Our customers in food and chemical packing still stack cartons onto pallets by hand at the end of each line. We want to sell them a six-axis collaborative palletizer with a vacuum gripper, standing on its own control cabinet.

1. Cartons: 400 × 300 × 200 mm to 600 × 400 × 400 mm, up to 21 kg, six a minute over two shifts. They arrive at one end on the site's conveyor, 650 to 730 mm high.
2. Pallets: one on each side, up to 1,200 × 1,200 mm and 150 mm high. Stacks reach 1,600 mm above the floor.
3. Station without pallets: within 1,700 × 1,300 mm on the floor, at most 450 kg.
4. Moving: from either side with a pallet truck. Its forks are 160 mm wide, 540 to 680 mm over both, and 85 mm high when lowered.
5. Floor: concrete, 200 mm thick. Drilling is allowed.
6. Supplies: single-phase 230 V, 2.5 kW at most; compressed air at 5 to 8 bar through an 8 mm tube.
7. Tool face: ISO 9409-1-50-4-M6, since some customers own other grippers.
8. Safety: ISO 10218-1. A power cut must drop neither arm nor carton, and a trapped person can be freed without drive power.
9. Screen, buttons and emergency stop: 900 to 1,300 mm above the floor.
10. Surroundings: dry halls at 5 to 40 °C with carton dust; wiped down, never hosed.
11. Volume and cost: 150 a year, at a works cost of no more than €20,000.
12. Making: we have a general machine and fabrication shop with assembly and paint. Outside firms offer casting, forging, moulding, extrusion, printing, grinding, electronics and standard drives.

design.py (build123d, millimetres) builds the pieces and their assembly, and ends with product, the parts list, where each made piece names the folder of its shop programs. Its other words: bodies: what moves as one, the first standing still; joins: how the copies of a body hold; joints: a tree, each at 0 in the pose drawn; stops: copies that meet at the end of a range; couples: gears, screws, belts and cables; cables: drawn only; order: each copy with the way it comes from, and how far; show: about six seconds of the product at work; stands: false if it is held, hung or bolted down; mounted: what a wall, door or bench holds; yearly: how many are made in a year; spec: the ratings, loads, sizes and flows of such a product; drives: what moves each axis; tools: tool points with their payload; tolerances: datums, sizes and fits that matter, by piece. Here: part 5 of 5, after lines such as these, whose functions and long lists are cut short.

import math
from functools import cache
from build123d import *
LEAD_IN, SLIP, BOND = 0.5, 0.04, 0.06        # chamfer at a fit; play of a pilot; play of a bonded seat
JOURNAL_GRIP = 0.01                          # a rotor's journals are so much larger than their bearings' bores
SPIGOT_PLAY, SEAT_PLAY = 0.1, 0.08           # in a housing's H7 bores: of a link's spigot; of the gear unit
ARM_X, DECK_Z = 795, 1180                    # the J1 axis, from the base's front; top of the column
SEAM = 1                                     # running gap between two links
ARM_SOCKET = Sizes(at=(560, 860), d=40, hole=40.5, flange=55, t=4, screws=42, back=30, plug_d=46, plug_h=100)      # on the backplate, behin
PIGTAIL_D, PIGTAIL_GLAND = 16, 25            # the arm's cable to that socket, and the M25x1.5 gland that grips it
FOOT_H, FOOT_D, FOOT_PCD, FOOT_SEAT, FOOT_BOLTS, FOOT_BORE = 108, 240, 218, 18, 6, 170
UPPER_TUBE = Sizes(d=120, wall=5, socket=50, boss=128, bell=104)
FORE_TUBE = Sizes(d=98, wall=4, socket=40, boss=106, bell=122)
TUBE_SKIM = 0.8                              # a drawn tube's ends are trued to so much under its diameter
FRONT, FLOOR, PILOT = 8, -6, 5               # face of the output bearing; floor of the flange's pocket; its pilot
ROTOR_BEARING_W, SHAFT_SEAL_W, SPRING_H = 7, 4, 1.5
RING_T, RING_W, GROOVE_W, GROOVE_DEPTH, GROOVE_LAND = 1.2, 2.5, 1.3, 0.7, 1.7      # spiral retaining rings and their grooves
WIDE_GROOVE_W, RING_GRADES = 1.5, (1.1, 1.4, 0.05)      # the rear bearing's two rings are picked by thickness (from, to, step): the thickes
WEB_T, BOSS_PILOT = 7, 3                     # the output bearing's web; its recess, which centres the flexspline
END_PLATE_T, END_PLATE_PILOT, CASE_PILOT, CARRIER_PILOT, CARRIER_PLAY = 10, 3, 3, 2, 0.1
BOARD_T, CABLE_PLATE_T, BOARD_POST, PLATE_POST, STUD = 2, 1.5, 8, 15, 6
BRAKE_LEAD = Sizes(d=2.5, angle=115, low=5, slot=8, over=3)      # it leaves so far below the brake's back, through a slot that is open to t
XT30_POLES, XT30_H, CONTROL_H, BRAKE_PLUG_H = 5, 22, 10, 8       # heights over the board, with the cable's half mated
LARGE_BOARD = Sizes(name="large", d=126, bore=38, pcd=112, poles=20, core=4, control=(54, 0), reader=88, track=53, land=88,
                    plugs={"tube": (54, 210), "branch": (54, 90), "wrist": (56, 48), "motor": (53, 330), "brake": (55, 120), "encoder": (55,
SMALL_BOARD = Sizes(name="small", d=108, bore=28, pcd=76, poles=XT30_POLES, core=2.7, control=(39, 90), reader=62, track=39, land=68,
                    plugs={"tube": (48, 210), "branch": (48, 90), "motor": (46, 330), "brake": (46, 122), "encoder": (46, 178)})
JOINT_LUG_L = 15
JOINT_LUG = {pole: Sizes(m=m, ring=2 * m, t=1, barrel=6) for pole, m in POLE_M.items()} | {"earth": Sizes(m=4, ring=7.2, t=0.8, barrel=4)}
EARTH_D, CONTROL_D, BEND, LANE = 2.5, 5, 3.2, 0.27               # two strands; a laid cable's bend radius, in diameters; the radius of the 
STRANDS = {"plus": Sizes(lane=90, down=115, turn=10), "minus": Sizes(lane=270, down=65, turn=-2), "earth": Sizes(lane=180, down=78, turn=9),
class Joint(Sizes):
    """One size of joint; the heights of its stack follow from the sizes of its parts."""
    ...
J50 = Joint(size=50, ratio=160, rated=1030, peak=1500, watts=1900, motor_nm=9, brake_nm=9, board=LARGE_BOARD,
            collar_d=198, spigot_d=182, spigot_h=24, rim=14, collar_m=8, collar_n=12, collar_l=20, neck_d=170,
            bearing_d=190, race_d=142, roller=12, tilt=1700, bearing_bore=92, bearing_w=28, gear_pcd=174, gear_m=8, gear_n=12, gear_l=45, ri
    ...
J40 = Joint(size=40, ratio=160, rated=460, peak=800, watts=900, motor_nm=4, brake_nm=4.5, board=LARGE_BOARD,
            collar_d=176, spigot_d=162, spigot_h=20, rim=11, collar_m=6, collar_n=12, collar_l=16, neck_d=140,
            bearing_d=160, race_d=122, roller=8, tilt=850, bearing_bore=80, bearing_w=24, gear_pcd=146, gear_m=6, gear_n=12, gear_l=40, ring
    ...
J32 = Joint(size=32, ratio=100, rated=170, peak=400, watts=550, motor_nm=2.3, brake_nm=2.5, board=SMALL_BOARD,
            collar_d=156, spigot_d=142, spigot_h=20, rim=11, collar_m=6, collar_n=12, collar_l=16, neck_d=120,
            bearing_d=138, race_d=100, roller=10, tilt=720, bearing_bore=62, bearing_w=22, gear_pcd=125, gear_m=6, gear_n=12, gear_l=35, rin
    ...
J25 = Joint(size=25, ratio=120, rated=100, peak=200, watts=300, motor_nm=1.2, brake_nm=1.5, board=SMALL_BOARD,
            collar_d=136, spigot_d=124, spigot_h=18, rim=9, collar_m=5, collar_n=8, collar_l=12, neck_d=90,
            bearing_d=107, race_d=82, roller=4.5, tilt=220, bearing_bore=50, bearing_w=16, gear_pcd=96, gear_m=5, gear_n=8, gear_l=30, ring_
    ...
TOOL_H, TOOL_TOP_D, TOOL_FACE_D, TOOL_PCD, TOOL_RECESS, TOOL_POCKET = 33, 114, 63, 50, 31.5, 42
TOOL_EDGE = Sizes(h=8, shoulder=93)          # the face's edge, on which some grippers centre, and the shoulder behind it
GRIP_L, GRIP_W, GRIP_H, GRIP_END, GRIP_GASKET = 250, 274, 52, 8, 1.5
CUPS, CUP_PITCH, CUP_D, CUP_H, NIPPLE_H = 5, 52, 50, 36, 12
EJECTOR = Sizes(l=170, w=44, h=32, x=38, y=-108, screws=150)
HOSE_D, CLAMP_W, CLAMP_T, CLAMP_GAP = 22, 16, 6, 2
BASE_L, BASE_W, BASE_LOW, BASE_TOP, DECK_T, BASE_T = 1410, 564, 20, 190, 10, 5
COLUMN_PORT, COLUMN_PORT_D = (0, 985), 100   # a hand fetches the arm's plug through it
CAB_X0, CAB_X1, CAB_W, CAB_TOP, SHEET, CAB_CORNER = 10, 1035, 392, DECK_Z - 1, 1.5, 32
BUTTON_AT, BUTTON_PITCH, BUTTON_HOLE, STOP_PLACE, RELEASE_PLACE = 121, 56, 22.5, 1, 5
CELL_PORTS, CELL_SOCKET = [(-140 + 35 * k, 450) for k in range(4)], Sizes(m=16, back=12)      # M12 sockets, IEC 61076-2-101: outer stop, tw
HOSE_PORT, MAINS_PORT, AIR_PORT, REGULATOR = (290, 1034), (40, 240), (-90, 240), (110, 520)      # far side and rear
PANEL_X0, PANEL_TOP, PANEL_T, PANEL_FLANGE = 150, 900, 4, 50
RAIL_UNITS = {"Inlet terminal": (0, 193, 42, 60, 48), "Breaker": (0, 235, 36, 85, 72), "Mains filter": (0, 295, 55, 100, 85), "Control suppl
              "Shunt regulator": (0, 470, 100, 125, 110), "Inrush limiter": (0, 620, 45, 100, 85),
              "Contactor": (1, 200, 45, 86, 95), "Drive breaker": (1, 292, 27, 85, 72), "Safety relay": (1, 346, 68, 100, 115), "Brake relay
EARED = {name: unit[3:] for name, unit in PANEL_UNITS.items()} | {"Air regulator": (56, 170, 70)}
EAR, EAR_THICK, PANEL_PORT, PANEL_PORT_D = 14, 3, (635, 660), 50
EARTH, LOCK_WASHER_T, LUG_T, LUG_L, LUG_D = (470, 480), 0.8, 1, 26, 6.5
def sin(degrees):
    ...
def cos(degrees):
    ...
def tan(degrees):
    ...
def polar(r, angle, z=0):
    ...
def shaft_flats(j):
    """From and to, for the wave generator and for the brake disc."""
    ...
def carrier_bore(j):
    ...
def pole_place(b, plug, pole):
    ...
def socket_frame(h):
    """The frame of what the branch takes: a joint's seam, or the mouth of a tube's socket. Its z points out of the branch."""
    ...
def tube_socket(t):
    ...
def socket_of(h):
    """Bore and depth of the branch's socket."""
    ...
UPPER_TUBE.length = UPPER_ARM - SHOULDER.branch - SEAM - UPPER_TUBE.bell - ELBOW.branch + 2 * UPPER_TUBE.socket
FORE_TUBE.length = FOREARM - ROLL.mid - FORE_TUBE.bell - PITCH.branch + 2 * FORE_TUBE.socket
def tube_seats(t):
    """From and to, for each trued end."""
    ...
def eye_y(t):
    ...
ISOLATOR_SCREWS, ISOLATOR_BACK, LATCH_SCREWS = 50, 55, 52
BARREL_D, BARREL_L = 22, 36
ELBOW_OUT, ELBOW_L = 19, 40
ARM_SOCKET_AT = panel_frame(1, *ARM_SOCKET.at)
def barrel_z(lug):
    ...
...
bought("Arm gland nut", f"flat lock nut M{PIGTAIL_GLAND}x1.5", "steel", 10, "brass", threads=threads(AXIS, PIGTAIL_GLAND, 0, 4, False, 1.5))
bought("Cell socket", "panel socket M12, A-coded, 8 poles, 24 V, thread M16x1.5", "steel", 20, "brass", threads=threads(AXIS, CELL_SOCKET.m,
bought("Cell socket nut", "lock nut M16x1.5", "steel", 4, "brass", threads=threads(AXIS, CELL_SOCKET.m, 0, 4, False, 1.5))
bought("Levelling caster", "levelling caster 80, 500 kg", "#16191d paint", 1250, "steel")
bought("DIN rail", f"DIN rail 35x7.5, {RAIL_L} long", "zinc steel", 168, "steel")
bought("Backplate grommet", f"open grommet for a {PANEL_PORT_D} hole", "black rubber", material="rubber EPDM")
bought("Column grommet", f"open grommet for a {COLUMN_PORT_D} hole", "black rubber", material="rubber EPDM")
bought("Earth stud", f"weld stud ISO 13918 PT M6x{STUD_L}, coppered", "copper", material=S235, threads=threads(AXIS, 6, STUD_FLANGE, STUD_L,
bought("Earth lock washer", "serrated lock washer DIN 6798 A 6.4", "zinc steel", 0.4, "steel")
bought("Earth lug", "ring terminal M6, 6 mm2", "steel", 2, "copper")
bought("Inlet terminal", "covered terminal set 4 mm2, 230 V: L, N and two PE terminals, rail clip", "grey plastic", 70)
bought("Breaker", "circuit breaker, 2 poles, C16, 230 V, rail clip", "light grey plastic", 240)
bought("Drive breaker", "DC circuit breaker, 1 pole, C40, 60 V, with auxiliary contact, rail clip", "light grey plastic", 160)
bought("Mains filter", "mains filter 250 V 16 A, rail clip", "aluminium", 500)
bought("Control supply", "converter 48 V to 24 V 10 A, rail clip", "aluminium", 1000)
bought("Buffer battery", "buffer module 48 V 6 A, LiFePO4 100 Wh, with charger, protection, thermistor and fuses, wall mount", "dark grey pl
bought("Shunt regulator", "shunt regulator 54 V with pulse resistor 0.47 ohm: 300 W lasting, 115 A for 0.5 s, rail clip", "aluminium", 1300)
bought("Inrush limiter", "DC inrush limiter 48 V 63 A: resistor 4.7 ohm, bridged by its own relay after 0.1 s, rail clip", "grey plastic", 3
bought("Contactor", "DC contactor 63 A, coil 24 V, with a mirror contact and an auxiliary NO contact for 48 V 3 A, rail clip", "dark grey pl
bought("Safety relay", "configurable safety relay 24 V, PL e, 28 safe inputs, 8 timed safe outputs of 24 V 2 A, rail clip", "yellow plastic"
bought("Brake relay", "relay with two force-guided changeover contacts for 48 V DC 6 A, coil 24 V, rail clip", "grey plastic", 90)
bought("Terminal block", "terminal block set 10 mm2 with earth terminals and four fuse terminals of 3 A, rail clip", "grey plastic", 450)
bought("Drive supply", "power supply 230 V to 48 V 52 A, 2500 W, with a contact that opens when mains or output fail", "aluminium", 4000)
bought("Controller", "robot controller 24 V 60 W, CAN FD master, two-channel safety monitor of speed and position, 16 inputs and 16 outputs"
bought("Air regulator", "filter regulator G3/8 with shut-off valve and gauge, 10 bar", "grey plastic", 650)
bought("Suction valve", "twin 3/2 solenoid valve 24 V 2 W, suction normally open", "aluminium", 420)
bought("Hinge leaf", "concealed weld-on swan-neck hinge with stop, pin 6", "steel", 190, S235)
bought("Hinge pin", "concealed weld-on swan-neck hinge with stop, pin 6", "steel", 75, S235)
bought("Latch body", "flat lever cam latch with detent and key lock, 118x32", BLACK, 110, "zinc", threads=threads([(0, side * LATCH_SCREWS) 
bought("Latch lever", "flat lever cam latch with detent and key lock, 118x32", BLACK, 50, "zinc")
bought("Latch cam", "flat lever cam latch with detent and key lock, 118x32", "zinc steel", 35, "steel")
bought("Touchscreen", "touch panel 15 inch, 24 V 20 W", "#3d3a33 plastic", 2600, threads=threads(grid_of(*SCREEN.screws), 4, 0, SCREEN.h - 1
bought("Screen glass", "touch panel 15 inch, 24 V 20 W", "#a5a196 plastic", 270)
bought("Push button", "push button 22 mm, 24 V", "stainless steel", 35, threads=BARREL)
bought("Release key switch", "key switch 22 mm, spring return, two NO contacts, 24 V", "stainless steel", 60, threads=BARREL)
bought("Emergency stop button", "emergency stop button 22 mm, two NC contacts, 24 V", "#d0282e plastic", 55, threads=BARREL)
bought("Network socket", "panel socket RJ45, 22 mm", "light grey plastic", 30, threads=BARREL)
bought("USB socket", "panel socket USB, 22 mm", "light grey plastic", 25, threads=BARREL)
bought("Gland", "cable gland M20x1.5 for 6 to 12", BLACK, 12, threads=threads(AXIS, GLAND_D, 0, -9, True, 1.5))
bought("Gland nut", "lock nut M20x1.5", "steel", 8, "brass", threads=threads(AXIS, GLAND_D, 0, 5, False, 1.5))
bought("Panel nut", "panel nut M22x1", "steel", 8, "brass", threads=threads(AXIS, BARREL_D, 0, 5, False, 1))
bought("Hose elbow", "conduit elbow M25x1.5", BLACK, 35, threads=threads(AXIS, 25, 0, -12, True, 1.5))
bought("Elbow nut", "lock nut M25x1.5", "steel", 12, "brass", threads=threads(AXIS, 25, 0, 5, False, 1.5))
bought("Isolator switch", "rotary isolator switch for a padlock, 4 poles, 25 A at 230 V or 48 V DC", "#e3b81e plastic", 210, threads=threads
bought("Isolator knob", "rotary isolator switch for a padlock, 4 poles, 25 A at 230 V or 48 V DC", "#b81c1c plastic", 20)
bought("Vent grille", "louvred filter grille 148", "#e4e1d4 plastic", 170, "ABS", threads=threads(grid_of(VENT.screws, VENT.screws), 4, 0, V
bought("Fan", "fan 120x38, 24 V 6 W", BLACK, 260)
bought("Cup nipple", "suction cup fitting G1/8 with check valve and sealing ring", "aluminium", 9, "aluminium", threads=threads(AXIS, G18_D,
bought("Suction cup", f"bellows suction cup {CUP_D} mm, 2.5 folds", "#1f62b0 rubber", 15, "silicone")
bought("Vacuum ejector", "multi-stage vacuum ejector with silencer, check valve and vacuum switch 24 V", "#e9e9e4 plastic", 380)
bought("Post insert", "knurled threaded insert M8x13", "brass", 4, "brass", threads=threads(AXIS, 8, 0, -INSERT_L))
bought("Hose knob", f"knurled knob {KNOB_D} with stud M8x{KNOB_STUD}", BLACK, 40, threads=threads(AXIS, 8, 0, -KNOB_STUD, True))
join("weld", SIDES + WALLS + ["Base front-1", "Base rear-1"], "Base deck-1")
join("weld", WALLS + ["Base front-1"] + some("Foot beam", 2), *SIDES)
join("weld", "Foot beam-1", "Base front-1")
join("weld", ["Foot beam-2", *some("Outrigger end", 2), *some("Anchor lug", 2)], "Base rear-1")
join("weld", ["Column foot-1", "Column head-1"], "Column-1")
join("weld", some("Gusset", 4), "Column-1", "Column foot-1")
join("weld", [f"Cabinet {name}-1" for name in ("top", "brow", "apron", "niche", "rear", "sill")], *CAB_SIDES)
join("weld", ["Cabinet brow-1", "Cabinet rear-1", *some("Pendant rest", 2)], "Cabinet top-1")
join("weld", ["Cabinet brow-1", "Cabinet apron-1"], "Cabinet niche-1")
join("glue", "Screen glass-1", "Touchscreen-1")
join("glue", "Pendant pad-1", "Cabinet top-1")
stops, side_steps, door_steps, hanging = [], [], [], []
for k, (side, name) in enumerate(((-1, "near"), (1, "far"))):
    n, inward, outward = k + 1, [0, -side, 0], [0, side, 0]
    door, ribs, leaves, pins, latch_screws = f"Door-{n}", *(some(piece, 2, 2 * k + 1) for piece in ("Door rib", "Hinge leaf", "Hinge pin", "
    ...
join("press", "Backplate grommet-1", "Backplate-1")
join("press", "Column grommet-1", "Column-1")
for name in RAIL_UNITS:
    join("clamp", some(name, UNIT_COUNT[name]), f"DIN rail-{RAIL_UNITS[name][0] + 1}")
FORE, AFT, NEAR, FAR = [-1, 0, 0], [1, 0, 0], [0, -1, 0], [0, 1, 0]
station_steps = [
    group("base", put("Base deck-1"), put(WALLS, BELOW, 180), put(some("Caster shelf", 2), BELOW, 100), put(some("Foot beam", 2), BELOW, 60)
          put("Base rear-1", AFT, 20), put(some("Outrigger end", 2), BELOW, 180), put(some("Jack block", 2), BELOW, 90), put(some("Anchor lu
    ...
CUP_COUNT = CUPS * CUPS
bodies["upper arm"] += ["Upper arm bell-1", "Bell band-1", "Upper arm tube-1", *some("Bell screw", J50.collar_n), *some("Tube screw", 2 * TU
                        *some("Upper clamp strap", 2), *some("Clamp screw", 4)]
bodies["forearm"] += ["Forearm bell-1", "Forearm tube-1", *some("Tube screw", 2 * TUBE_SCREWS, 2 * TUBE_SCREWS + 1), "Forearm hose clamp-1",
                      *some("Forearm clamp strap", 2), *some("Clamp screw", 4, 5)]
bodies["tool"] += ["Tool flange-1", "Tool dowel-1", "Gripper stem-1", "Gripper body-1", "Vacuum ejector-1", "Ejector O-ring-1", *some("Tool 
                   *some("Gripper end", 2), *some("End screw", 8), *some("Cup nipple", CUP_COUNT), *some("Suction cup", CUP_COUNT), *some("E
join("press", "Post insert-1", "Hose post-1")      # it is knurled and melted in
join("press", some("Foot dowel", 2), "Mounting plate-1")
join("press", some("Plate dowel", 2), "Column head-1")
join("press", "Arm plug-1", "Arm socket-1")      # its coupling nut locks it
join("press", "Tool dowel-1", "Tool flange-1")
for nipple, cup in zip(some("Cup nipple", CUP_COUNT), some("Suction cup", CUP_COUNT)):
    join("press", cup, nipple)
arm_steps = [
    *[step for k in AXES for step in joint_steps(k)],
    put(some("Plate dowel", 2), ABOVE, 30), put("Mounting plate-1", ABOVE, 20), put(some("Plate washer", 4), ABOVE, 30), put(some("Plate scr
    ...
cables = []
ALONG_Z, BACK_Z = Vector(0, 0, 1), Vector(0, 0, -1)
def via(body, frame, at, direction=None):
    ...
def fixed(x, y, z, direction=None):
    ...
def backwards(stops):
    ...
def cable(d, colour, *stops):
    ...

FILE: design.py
def laid(d, colour, *corners):
    """Straight from corner to corner, with a bend in each."""
    ways = [(b[1] - a[1]).normalized() for a, b in zip(corners, corners[1:])]
    stops = [(*corners[0][:2], ways[0])]
    for (body, at, direction), before, after in zip(corners[1:], ways, ways[1:]):
        r, angle, inward = BEND * d, before.get_angle(after), (after - before * before.dot(after)).normalized()
        start, steps = at - before * r * tan(angle / 2), math.ceil(angle / 31)
        for turned in (angle * n / steps for n in range(steps + 1)):
            stops.append((body, start + (before * sin(turned) + inward * (1 - cos(turned))) * r, before * cos(turned) + inward * sin(turned)))
    cable(d, colour, *stops, (*corners[-1][:2], ways[-1]))


def in_joint(k, *places):
    return [via(CASE_BODY[k], CASE[k], at) for at in places]


def at_height(place, z):
    return Vector(place.X, place.Y, z)


def from_plug(j, place, height, d, down):
    """Straight up through a plug on the board, and over to the way down."""
    z = j.z_board + BOARD_T
    return [at_height(place, z), at_height(place, z + height + BEND * d), at_height(down, z + height + BEND * d)]


def strand_end(k, side, strand, d):
    j, down = HOUSING[k].joint, way_down(k, side, strand)
    if strand == "control":
        return from_plug(j, polar(j.board.control[0], j.board.plugs[side][1]), CONTROL_H, d, down)
    if strand == "earth" or (k, side) in STUD_ENDS:
        barrel = (joint_lug(k, side, strand) * Pos(JOINT_LUG_L, 0, barrel_z(JOINT_LUG[strand]))).position
        return [barrel, at_height(down, barrel.Z)]
    return from_plug(j, pole_place(j.board, "wrist" if k == 3 else side, strand).position, XT30_H, d, down)


def tube_way(k, strand, d):
    return in_joint(k, *strand_end(k, "tube", strand, d))


def branch_way(k, strand, d, lane):
    """Down past the board, and into the branch on the line through lane."""
    j, lane = HOUSING[k].joint, (CASE[k].inverse() * lane).position
    return in_joint(k, *strand_end(k, "branch", strand, d), at_height(way_down(k, "branch", strand), j.z_reader), (lane.X, j.pass_r + STRANDS[strand].turn, lane.Z))


def lane_of(k, strand, frame=None):
    return (frame or CASE[k]) * Pos(way_down(k, "tube", strand))


def terminal(name, x=0, row=1, copy=0, out=118):
    """Out of a unit on the backplate, to the plane in which that side's wires run."""
    if name in RAIL_UNITS:
        y, z = RAIL_UNITS[name][3] / 2 - 8, RAIL_UNITS[name][4] - 16
    else:
        y, z = EARED[name][1] / 2 - 10, EARED[name][2]
    return [via("station", unit_at(name, copy), (x, row * y, height), ALONG_Z) for height in (z, out)]


def wire(d, colour, start, end, *between):
    if not between:
        middle = (start[-1][1] + end[-1][1]) / 2
        between = [("station", middle + start[-1][2] * min(40, (start[-1][1] - end[-1][1]).length / 2), (end[-1][1] - start[-1][1]).normalized())]
    cable(d, colour, *start, *between, *backwards(end))


def behind(frame, depth, x=0, y=0):
    return [via("station", frame, (x, y, -depth), BACK_Z)]


def through_port(dz):
    """From the near side to the far side."""
    x, z = PANEL_PORT
    return fixed(x - 60, -150, z + dz), fixed(x, 0, z + dz, FAR), fixed(x - 50, 150, z + dz)


for k, h in HOUSING.items():
    j, b = h.joint, h.joint.board
    # The motor's lead lies flat on its terminals, and passes the bearing plate within the housing's notch.
    r_plate, z_lugs = j.spline_d / 2 + 1.5 * j.lead, j.z_board + BOARD_T + 7
    laid(j.lead, "orange", *in_joint(k, polar(*b.plugs["motor"], z_lugs), (max(r_plate, b.d / 2 + 1.7 * j.lead), 0, z_lugs), (r_plate, 0, j.z_lead), (j.stator_d / 2 - 3, 0, j.z_lead)))
    for plug, d, colour, aside, angle, r_end, z in (("brake", BRAKE_LEAD.d, "red", 20, BRAKE_LEAD.angle, j.brake_d / 2, j.z_brake - BRAKE_LEAD.low),
                                                    ("encoder", 1.2, "grey", -12, b.plugs["encoder"][1], b.reader / 2 - 1.25, j.z_reader - 3)):
        down = polar(b.d / 2 + 3.5, b.plugs[plug][1] + aside, z)
        laid(d, colour, *in_joint(k, *from_plug(j, polar(*b.plugs[plug]), BRAKE_PLUG_H, d, down), down, polar(b.pcd / 2 + 12, angle, z), polar(r_end, angle, z)))
PIGTAIL_END = 50
for strand, colour, large, small in (("plus", "red", LARGE_BOARD.core, SMALL_BOARD.core), ("minus", "blue", LARGE_BOARD.core, SMALL_BOARD.core),
                                     ("earth", "green", EARTH_D, EARTH_D), ("control", "violet", CONTROL_D, CONTROL_D)):
    laid(large, colour, via("station", FOOT_AT, at_height(0.8 * way_down(1, "tube", strand), PIGTAIL_END)), *tube_way(1, strand, large)[::-1])
    laid(large, colour, *branch_way(1, strand, large, lane_of(2, strand)), *tube_way(2, strand, large)[::-1])
    laid(large, colour, *branch_way(2, strand, large, lane_of(2, strand, UPPER_BELL_AT)), *branch_way(3, strand, large, lane_of(2, strand, UPPER_BELL_AT))[::-1])
    for k in (3, 4, 5):
        laid(small, colour, *tube_way(k, strand, small), *branch_way(k + 1, strand, small, lane_of(k, strand))[::-1])
SOCKET_X, SOCKET_Z = ARM_SOCKET.at
laid(PIGTAIL_D, "black", via("station", ARM_SOCKET_AT, (0, 0, ARM_SOCKET.plug_h)), fixed(SOCKET_X, 156, SOCKET_Z), fixed(SOCKET_X, 156, COLUMN_PORT[1]), fixed(620, *COLUMN_PORT), fixed(ARM_X, *COLUMN_PORT),
     via("station", FOOT_AT, (0, 0, PIGTAIL_END)))
for d, colour, x, dx in ((10, "black", 68, 8), (CONTROL_D, "violet", 56, -8)):
    laid(d, colour, *terminal("Terminal block", x, out=168), fixed(SOCKET_X + dx, -168, SOCKET_Z), *behind(ARM_SOCKET_AT, ARM_SOCKET.back, -dx))

DECK_LEAD = BASE_TOP + 6
cable(10, "black", fixed(BASE_L + 14, 215, 90, ABOVE), fixed(BASE_L + 14, 212, BASE_TOP - 20, ABOVE), fixed(BASE_L - 25, 200, DECK_LEAD + 10, FORE), fixed(1300, 150, DECK_LEAD), fixed(1385, 70, DECK_LEAD + 12), fixed(1330, -5, DECK_LEAD, (-2, -1, 0)), fixed(1230, 0, DECK_LEAD, (-7, 1, 0)),
      fixed(CAB_X1 + 50, *MAINS_PORT, FORE), fixed(CAB_X1 - 20, *MAINS_PORT, FORE), fixed(950, 150, 300), fixed(800, 168, 420), fixed(620, 168, 470), fixed(300, 168, 560), fixed(160, 125, 600), fixed(112, 10, 620), fixed(120, -110, 635),
      fixed(160, -165, 685), *backwards(terminal("Inlet terminal", -7, -1)))
cable(8, "#b9b9ae", fixed(BASE_L + 12, 60, 110, ABOVE), fixed(BASE_L + 12, 55, BASE_TOP - 15, ABOVE), fixed(BASE_L - 20, 30, DECK_LEAD + 10), fixed(1375, -130, DECK_LEAD), fixed(1310, -255, DECK_LEAD), fixed(1170, -350, DECK_LEAD), fixed(1060, -335, DECK_LEAD),
      fixed(1075, -230, DECK_LEAD + 4), fixed(1130, -130, 215), fixed(1190, 10, 290), fixed(1195, 90, 400), *backwards(terminal("Air regulator", -12, -1)))
cable(8, "blue", *terminal("Air regulator", 12, -1), fixed(1185, 125, 385), fixed(1150, 20, 290), fixed(CAB_X1 + 45, *AIR_PORT, FORE), fixed(CAB_X1 - 20, *AIR_PORT, FORE), fixed(965, 60, 285), fixed(900, 150, 430),
      fixed(700, 128, 460), fixed(450, 150, 560), fixed(385, 150, 545), *backwards(terminal("Suction valve", -45, 1)))
for d, colour, pole, x, y, end in ((6, "black", (-7, -5), 134, -140, ("Inlet terminal", -7, 1)), (6, "black", (7, 16), 134, -150, ("Breaker", 0, 1)),
                                   (4, "red", (7, -20), 120, -172, ("Terminal block", 33, 1))):
    start = behind(ISOLATOR_AT, ISOLATOR_BACK, *pole)[0]
    laid(d, colour, start, fixed(x, start[1].Y, start[1].Z), fixed(x, y, start[1].Z), *terminal(*end, out=-y - PANEL_T / 2)[::-1])
# The battery's output to the isolator, and its feed through the backplate's port
start, feed_x = behind(ISOLATOR_AT, ISOLATOR_BACK, -14, -14)[0], PANEL_PORT[0] + 13
laid(4, "red", start, fixed(120, start[1].Y, start[1].Z), fixed(120, 135, 650), fixed(240, 135, 440), *terminal("Buffer battery", 18, out=133)[::-1])
laid(5, "red", *terminal("Drive supply", 120, out=90), fixed(feed_x, -92, 460), fixed(feed_x, -92, PANEL_PORT[1]), fixed(feed_x, 70, PANEL_PORT[1]), fixed(630, 148, 540), *terminal("Buffer battery", -18, out=146)[::-1])
for d, colour, start, end in (
        (6, "black", ("Breaker", 0, -1), ("Mains filter", 0, -1)), (6, "black", ("Mains filter", -12, 1), ("Drive supply", -110, 1)),
        (8, "red", ("Drive supply", -30, 1), ("Drive breaker", 0, -1)), (8, "red", ("Drive breaker", 0, 1), ("Contactor", -10, -1)),
        (8, "red", ("Contactor", -15, 1), ("Contactor", 10, 1, 1)), (8, "red", ("Contactor", 0, -1, 1), ("Inrush limiter", -15, -1)),
        (8, "red", ("Inrush limiter", -15, 1), ("Shunt regulator", 28, 1)), (3, "blue", ("Terminal block", 10, 1), ("Inrush limiter", 0, -1)),
        (8, "red", ("Shunt regulator", 20, -1), ("Terminal block", 20, 1)), (8, "blue", ("Drive supply", 90, 1), ("Terminal block", 20, -1)), (8, "blue", ("Terminal block", 0, 1), ("Shunt regulator", 0, -1)),
        (5, "red", ("Terminal block", -12, 1), ("Control supply", -15, 1)), (4, "blue", ("Control supply", 0, -1), ("Safety relay", 5, 1)),
        # Coils with their NC contacts; the contacts of supply and breaker
        *[(4, "blue", ("Safety relay", -21 - 7 * k, -1), ("Contactor", 14, -1, k)) for k in range(2)], *[(3, "blue", ("Safety relay", 14 + 7 * k, -1), ("Brake relay", -6, -1, k)) for k in range(3)],
        (3, "grey", ("Drive supply", -60, 1), ("Safety relay", -7, -1)), (3, "grey", ("Drive breaker", 9, -1), ("Safety relay", -14, -1)),
        # Gate line and brake line
        (5, "red", ("Drive breaker", 8, 1), ("Terminal block", -22, 1)),
        (3, "yellow", ("Terminal block", -30, 1), ("Contactor", 18, 1, 1)), (3, "yellow", ("Contactor", -16, 1, 1), ("Contactor", 2, 1)), (3, "yellow", ("Contactor", 2, -1), ("Terminal block", -30, -1)),
        (4, "yellow", ("Terminal block", -58, 1), ("Brake relay", 6, 1, 2)), (3, "yellow", ("Brake relay", 6, -1, 2), ("Brake relay", 6, -1, 1)), (3, "yellow", ("Brake relay", 6, 1, 1), ("Brake relay", 6, 1)),
        (3, "yellow", ("Brake relay", 6, -1), ("Terminal block", -66, -1)), (4, "grey", ("Controller", 60, -1), ("Suction valve", 20, 1))):
    wire(d, colour, terminal(*start), terminal(*end))


def lug_end(lug, body="station"):
    return [via(body, lug, (x, 0, LUG_D / 2 + 0.2), AFT) for x in (LUG_L - 8, LUG_L + 4)]


wire(4, "green", terminal("Inlet terminal", 16, 1), terminal("Mains filter", 18, 1))
laid(4, "green", *terminal("Inlet terminal", 16, -1, out=60), fixed(209, -60, 660), fixed(166, -30, 630), fixed(166, -30, EARTH[1]), via("station", LUGS[5][1], (3 * LUG_L, 0, LUG_D / 2 + 0.2)), lug_end(LUGS[5][1])[0])
laid(4, "green", *terminal("Terminal block", -15, -1, out=60), fixed(547, -60, EARTH[1]), via("station", LUGS[5][0], (3 * LUG_L, 0, LUG_D / 2 + 0.2)), lug_end(LUGS[5][0])[0])
wire(4, "green", terminal("Terminal block", -45, 1), lug_end(LUGS[1][1]), fixed(542, -158, 610), fixed(630, -158, 690), fixed(715, -165, 728), fixed(748, -183, 700))
wire(4, "green", lug_end(LUGS[3][1]), lug_end(LUGS[4][0]), fixed(748, 183, 700), fixed(712, 160, 725), fixed(668, 145, 650), fixed(660, 125, 310), fixed(610, 106, 215))
for k, (side, door) in enumerate(((-1, "near door"), (1, "far door"))):
    wire(4, "green", lug_end(LUGS[2 * k][0], door), lug_end(LUGS[2 * k + 1][0]), via(door, Location(), (680, side * 178, 570)), fixed(712, side * 150, 530), fixed(746, side * 175, 570))
wire(5, "blue", terminal("Control supply", 20, -1), terminal("Controller", -130, -1), *through_port(12))
wire(5, "violet", terminal("Terminal block", 45, 1), terminal("Controller", -105, -1), *through_port(-12))
wire(4, "yellow", terminal("Safety relay", 0, -1), terminal("Controller", -80, -1), *through_port(0))
wire(4, "yellow", behind(BUTTON_PLACES[STOP_PLACE], BARREL_L), terminal("Safety relay", -25, 1), fixed(190, -135, 900), fixed(290, -160, 690))
wire(4, "yellow", behind(BUTTON_PLACES[RELEASE_PLACE], BARREL_L), terminal("Safety relay", -12, 1), fixed(175, 90, 935), fixed(215, -60, 925), fixed(270, -150, 850), fixed(322, -160, 670))
for k, frame in enumerate(CELL_SOCKETS[:3]):
    y, z = CELL_PORTS[k]
    laid(5, "yellow", *behind(frame, CELL_SOCKET.back), fixed(985, y, z), fixed(930, -138 + 7 * k, 620), fixed(680, -138 + 7 * k, 620), fixed(440, -140, 645 - 7 * k), *terminal("Safety relay", 14 + 7 * k, out=138)[::-1])

laid(5, "grey", *behind(CELL_SOCKETS[3], CELL_SOCKET.back), fixed(985, *CELL_PORTS[3]), fixed(945, 125, 780), *terminal("Controller", -110, out=123)[::-1])
for k, frame in enumerate(p for n, p in enumerate(BUTTON_PLACES) if n not in (STOP_PLACE, RELEASE_PLACE)):
    wire(3, "grey", behind(frame, BARREL_L), terminal("Controller", 140 - 10 * k), fixed(175 + 6 * k, 30 * k - 30, 930), fixed(235 + 8 * k, 145, 870))
wire(6, "grey", behind(SCREEN_AT, 40), terminal("Controller", 0), fixed(380, 110, 940), fixed(398, 155, 840))
for k, frame in enumerate((SOCKET_AT, USB_AT)):
    wire(4, "grey", behind(frame, BARREL_L), terminal("Controller", 75 - 15 * k), fixed(130, 110 - 35 * k, 790), fixed(260, 160, 815 + 12 * k))
for x, colour in ((-3, "red"), (3, "blue")):
    wire(2, colour, behind(VENT_AT, SHEET + 38, x), terminal("Controller", 130 + x, -1), fixed(180, 150, 510 + x), fixed(250, 155, 580 + x))


def eye(body, frame, t):
    return via(body, frame, (0, eye_y(t), 0), ALONG_Z)


def arm_point(body, *at):
    return via(body, Location(), at)


for d, x, at in ((8, 45, (-4, 0)), (6, 25, (4, 3))):
    laid(d, "blue", *terminal("Suction valve", x, -1, out=154), *behind(HOSE_ELBOW_AT, 40, *at), *behind(HOSE_ELBOW_AT, 12, *at))
wire(4, "grey", terminal("Controller", 30), behind(HOSE_ELBOW_AT, 12, 3.5, -4), fixed(365, 155, 850), fixed(315, 150, 990))
cable(HOSE_D, "black", via("station", HOSE_ELBOW_AT, (2, 0, ELBOW_OUT), AFT), via("station", HOSE_ELBOW_AT, (ELBOW_L + 5, 0, ELBOW_OUT), AFT), fixed(400, 216, 1100), fixed(560, 220, 1152),
      fixed(715, 218, 1120), fixed(800, 216, 990), fixed(815, 218, 820), fixed(897, 228, 732), fixed(980, 240, 820), fixed(945, 250, 985), fixed(800, 256, 1085), fixed(675, 264, 1155),
      arm_point("shoulder", 620, 276, 1240), arm_point("shoulder", 606, 298, 1345), arm_point("upper arm", 642, 302, 1498), arm_point("upper arm", 708, 298, 1612),
      *[eye("upper arm", frame, UPPER_TUBE) for frame in UPPER_CLAMPS], arm_point("upper arm", 785, 338, 2282), arm_point("upper arm", 885, 325, 2292), arm_point("elbow", 940, 235, 2380),
      arm_point("elbow", 972, 150, 2458), *[eye("forearm", frame, FORE_TUBE) for frame in FORE_CLAMPS], arm_point("forearm", 1610, 85, 2460), arm_point("forearm", 1760, 100, 2458),
      arm_point("wrist", 1895, 115, 2428), arm_point("wrist", 1955, 120, 2350), arm_point("wrist", 1890, 118, 2245), via("tool", EJECTOR_AT, (110, 0, EJECTOR.h + 19), (-1, 0, -0.15)),
      via("tool", EJECTOR_AT, (37, 0, EJECTOR.h + 15), FORE))


def housing_tolerances(h):
    """The gear's seat and the bearing's bore locate; each bore that takes a pilot is H7."""
    j, (bore, depth) = h.joint, socket_of(h)
    features = [{"at": [j.bearing_d / 2, 0, FRONT + j.bearing_w / 2], "size": "H7", "ra": 1.6}]
    if isinstance(h.takes, Joint):
        features.append({"at": point(socket_frame(h), bore / 2, 0, -depth / 2), "size": "H7", "position": 0.1})
    else:
        features.append({"at": point(socket_frame(h), bore / 2, 0, -depth / 2), "size": "H8"})
    return {"general": "ISO 2768-mK", "datums": [[j.gear_pcd / 2, 0, j.z_seat], features[0]["at"]], "features": features}


def fit(d, z, size, **more):
    return {"at": [0, -d / 2, z], "size": size, **more}


def level(d, z):
    """A face in the chain that sets the encoders' gap. Four of them, the gear unit (0.1) and the bought encoder (0.1) give 0.8 +-0.4 at worst."""
    return {"at": [0, -d / 2, z], "place": 0.05}


def located(d, z, *features):
    """A piece seats on the face at d and z, and is centred by its first feature."""
    return {"general": "ISO 2768-mK", "datums": [[0, -d / 2, z], features[0]["at"]], "features": list(features)}


def flange_tolerances(j, *features):
    return located(j.bearing_bore + 3, FRONT, fit(j.bearing_bore - SLIP, FRONT + PILOT / 2, "h7"), fit(j.neck_d, FRONT / 2, "h9", ra=0.4), *features)


def joint_tolerances(j):
    """Journals are js5 about their drawn size, which grips the bearings; the play of every other seat is drawn, and its band only adds to it."""
    b, (cam, disc), middle, z_web = j.board, shaft_flats(j), (j.z_stack + j.z_stack_end) / 2, j.z_reader + BOARD_T
    z_front, z_rear = (z + ROTOR_BEARING_W / 2 for z in (j.z_bearing, j.z_rear_bearing))
    tolerances = {
        "Rotor shaft": located(j.journal + 2, j.z_rear_bearing, *[fit(j.journal + JOURNAL_GRIP, z, "js5", ra=0.4) for z in (z_rear, z_front)], *[fit(j.seat_d, sum(span) / 2, "h6") for span in (cam, disc)],
                               fit(j.hub_d - BOND, middle, "h7"), fit(j.encoder_d, j.z_tail - 2, "h6"), fit(j.tube_seal_d, j.z_nose + 2, "H8"), level(j.shaft_bore + 2, j.z_tail),
                               level(j.journal - GROOVE_DEPTH, j.z_shaft_groove + WIDE_GROOVE_W),
                               *[{"at": [side * j.flats / 2, 0, sum(span) / 2], "place": 0.04} for span in (cam, disc) for side in (-1, 1)]),
        "Motor case": located(j.stator_d, j.z_gear, fit(j.case_d - SLIP, j.z_gear + 2, "h7"), fit(j.stator_d, middle, "H7"), fit(j.rotor_bearing_d, z_front, "H6", position=0.03, ra=0.8),
                              fit(j.shaft_seal_d, j.z_gear + 2, "H8"), level((j.case_d + j.stator_d) / 2, j.z_case)),
        "Bearing plate": located(j.case_d, j.z_case, fit(j.stator_d - SLIP, j.z_case - 1, "h7"), fit(j.rotor_bearing_d, z_rear, "H6", position=0.03, ra=0.8),
                                 fit(carrier_bore(j) - CARRIER_PLAY, j.z_carrier + 1, "h7"), level(j.spline_d - 4, j.z_carrier), level(j.shaft_seal_d + 2, j.z_floor),
                                 level(j.rotor_bearing_d + GROOVE_DEPTH, j.z_bore_groove)),
        "Board carrier": located(b.pcd, j.z_carrier, fit(carrier_bore(j), j.z_carrier + 1, "H7"), fit(j.tube_bearing_d, j.z_shelf + 2, "H7", position=0.03, ra=0.8),
                                 fit(b.reader + BOND, j.z_reader + 1, "H8"), level(b.track, z_web)),
        "Cable tube": located(j.tube_end + 1, j.z_boss, fit(j.tube_end, j.z_boss - WEB_T / 2, "h6"), fit(j.tube_d, j.z_nose, "h9", ra=0.4), fit(j.tube_end + JOURNAL_GRIP, j.z_shelf + 2, "js5", ra=0.4),
                              level(j.tube_end + 0.5, j.z_tail + 1)),
        "Output flange": flange_tolerances(j, fit(j.spigot_d - SPIGOT_PLAY, -j.spigot_h / 2, "h7"))}
    return {f"{name} {j.size}": entry for name, entry in tolerances.items()}


def link_tolerances():
    upper, fore = UPPER_TUBE, FORE_TUBE
    return {
        "Arm foot": located(FOOT_BORE + 10, 0, fit(J50.spigot_d, FOOT_H - J50.spigot_h / 2, "H7")),
        "Upper arm bell": located(J50.spigot_d - J50.rim, -SEAM - J50.spigot_h, fit(J50.spigot_d - SPIGOT_PLAY, -J50.spigot_h / 2, "h7"), fit(tube_socket(upper), upper.bell - upper.socket / 2, "H8")),
        "Forearm bell": located(J32.spigot_d - 4, -SEAM - J32.spigot_h, fit(J32.spigot_d, -J32.spigot_h / 2, "H7"), fit(tube_socket(fore), fore.socket / 2 - fore.bell, "H8")),
        "Upper arm tube": tube_tolerances(upper),
        "Forearm tube": tube_tolerances(fore),
        "Wrist hub": flange_tolerances(J25, fit(TOOL_POCKET, 0, "H7")),
        "Tool flange": located(TOOL_POCKET + 8, -SEAM - 2, fit(TOOL_POCKET - SLIP, -2, "h7"), fit(TOOL_RECESS, 3 - TOOL_H, "H7"), fit(TOOL_FACE_D, TOOL_EDGE.h / 2 - TOOL_H, "h8")),
        "Gripper stem": located(TOOL_RECESS + 8, 0, fit(TOOL_RECESS - SLIP, 2, "h7"))}


def tube_tolerances(t):
    return {"general": "ISO 2768-mK", "features": [{"at": [(t.d - TUBE_SKIM) / 2, 0, sum(seat) / 2], "size": "h8"} for seat in tube_seats(t)]}


def pose(base, shoulder, elbow, roll=0, turn=0):
    """The wrist keeps the gripper level."""
    return dict(zip(AXES.values(), (base, shoulder, elbow, roll, shoulder + elbow, turn)))


product = {
    "name": "Cobot palletizer: six-axis robot arm with vacuum gripper on a cabinet base",
    "yearly": 150,
    "pieces": pieces,
    "bodies": bodies,
    "joins": joins,
    "joints": joints,
    "stops": stops,
    "couples": couples,
    "drives": drives,
    # 25 kg at the flange: the gripper takes 4, the carton 21.
    "tools": [{"on": f"Suction cup-{CUP_COUNT // 2 + 1}", "at": point(GRIPPER_AT, 0, 0, -GRIP_H - NIPPLE_H - CUP_H), "payload_kg": 21}],
    "cables": cables,
    "tolerances": {HOUSING_COPY[k][:-2]: housing_tolerances(h) for k, h in HOUSING.items()} | link_tolerances()
    | {name: entry for j in (J50, J40, J32, J25) for name, entry in joint_tolerances(j).items()},
    "stands": False,
    "mounted": some("Floor anchor", len(ANCHORS)),
    "order": station_steps + arm_steps,
    "show": [{"move": pose(0, 38, 22), "seconds": 1}, {"move": pose(-45, 12, 14, 12, -90), "seconds": 1}, {"move": pose(-105, 42, 44, 0, -180), "seconds": 1},
             {"move": pose(-55, 12, 14, 0, -90), "seconds": 0.8}, {"move": pose(0, 38, 22), "seconds": 0.8}, {"move": pose(45, 12, 14, -12, 90), "seconds": 0.8},
             {"move": pose(105, 42, 44, 0, 180), "seconds": 0.8}, {"move": pose(0, 0, 0), "seconds": 1.2}],
    "spec": {"grams": 370000, "volts": 230, "watts": 2500,
             "flows": [{"of": "air", "bar": -0.6, "in": point(GRIPPER_AT, 0, 0, 3 - GRIP_H - NIPPLE_H - CUP_H), "out": point(EJECTOR_AT, 0, 0, 6), "bore": 4}]},
}
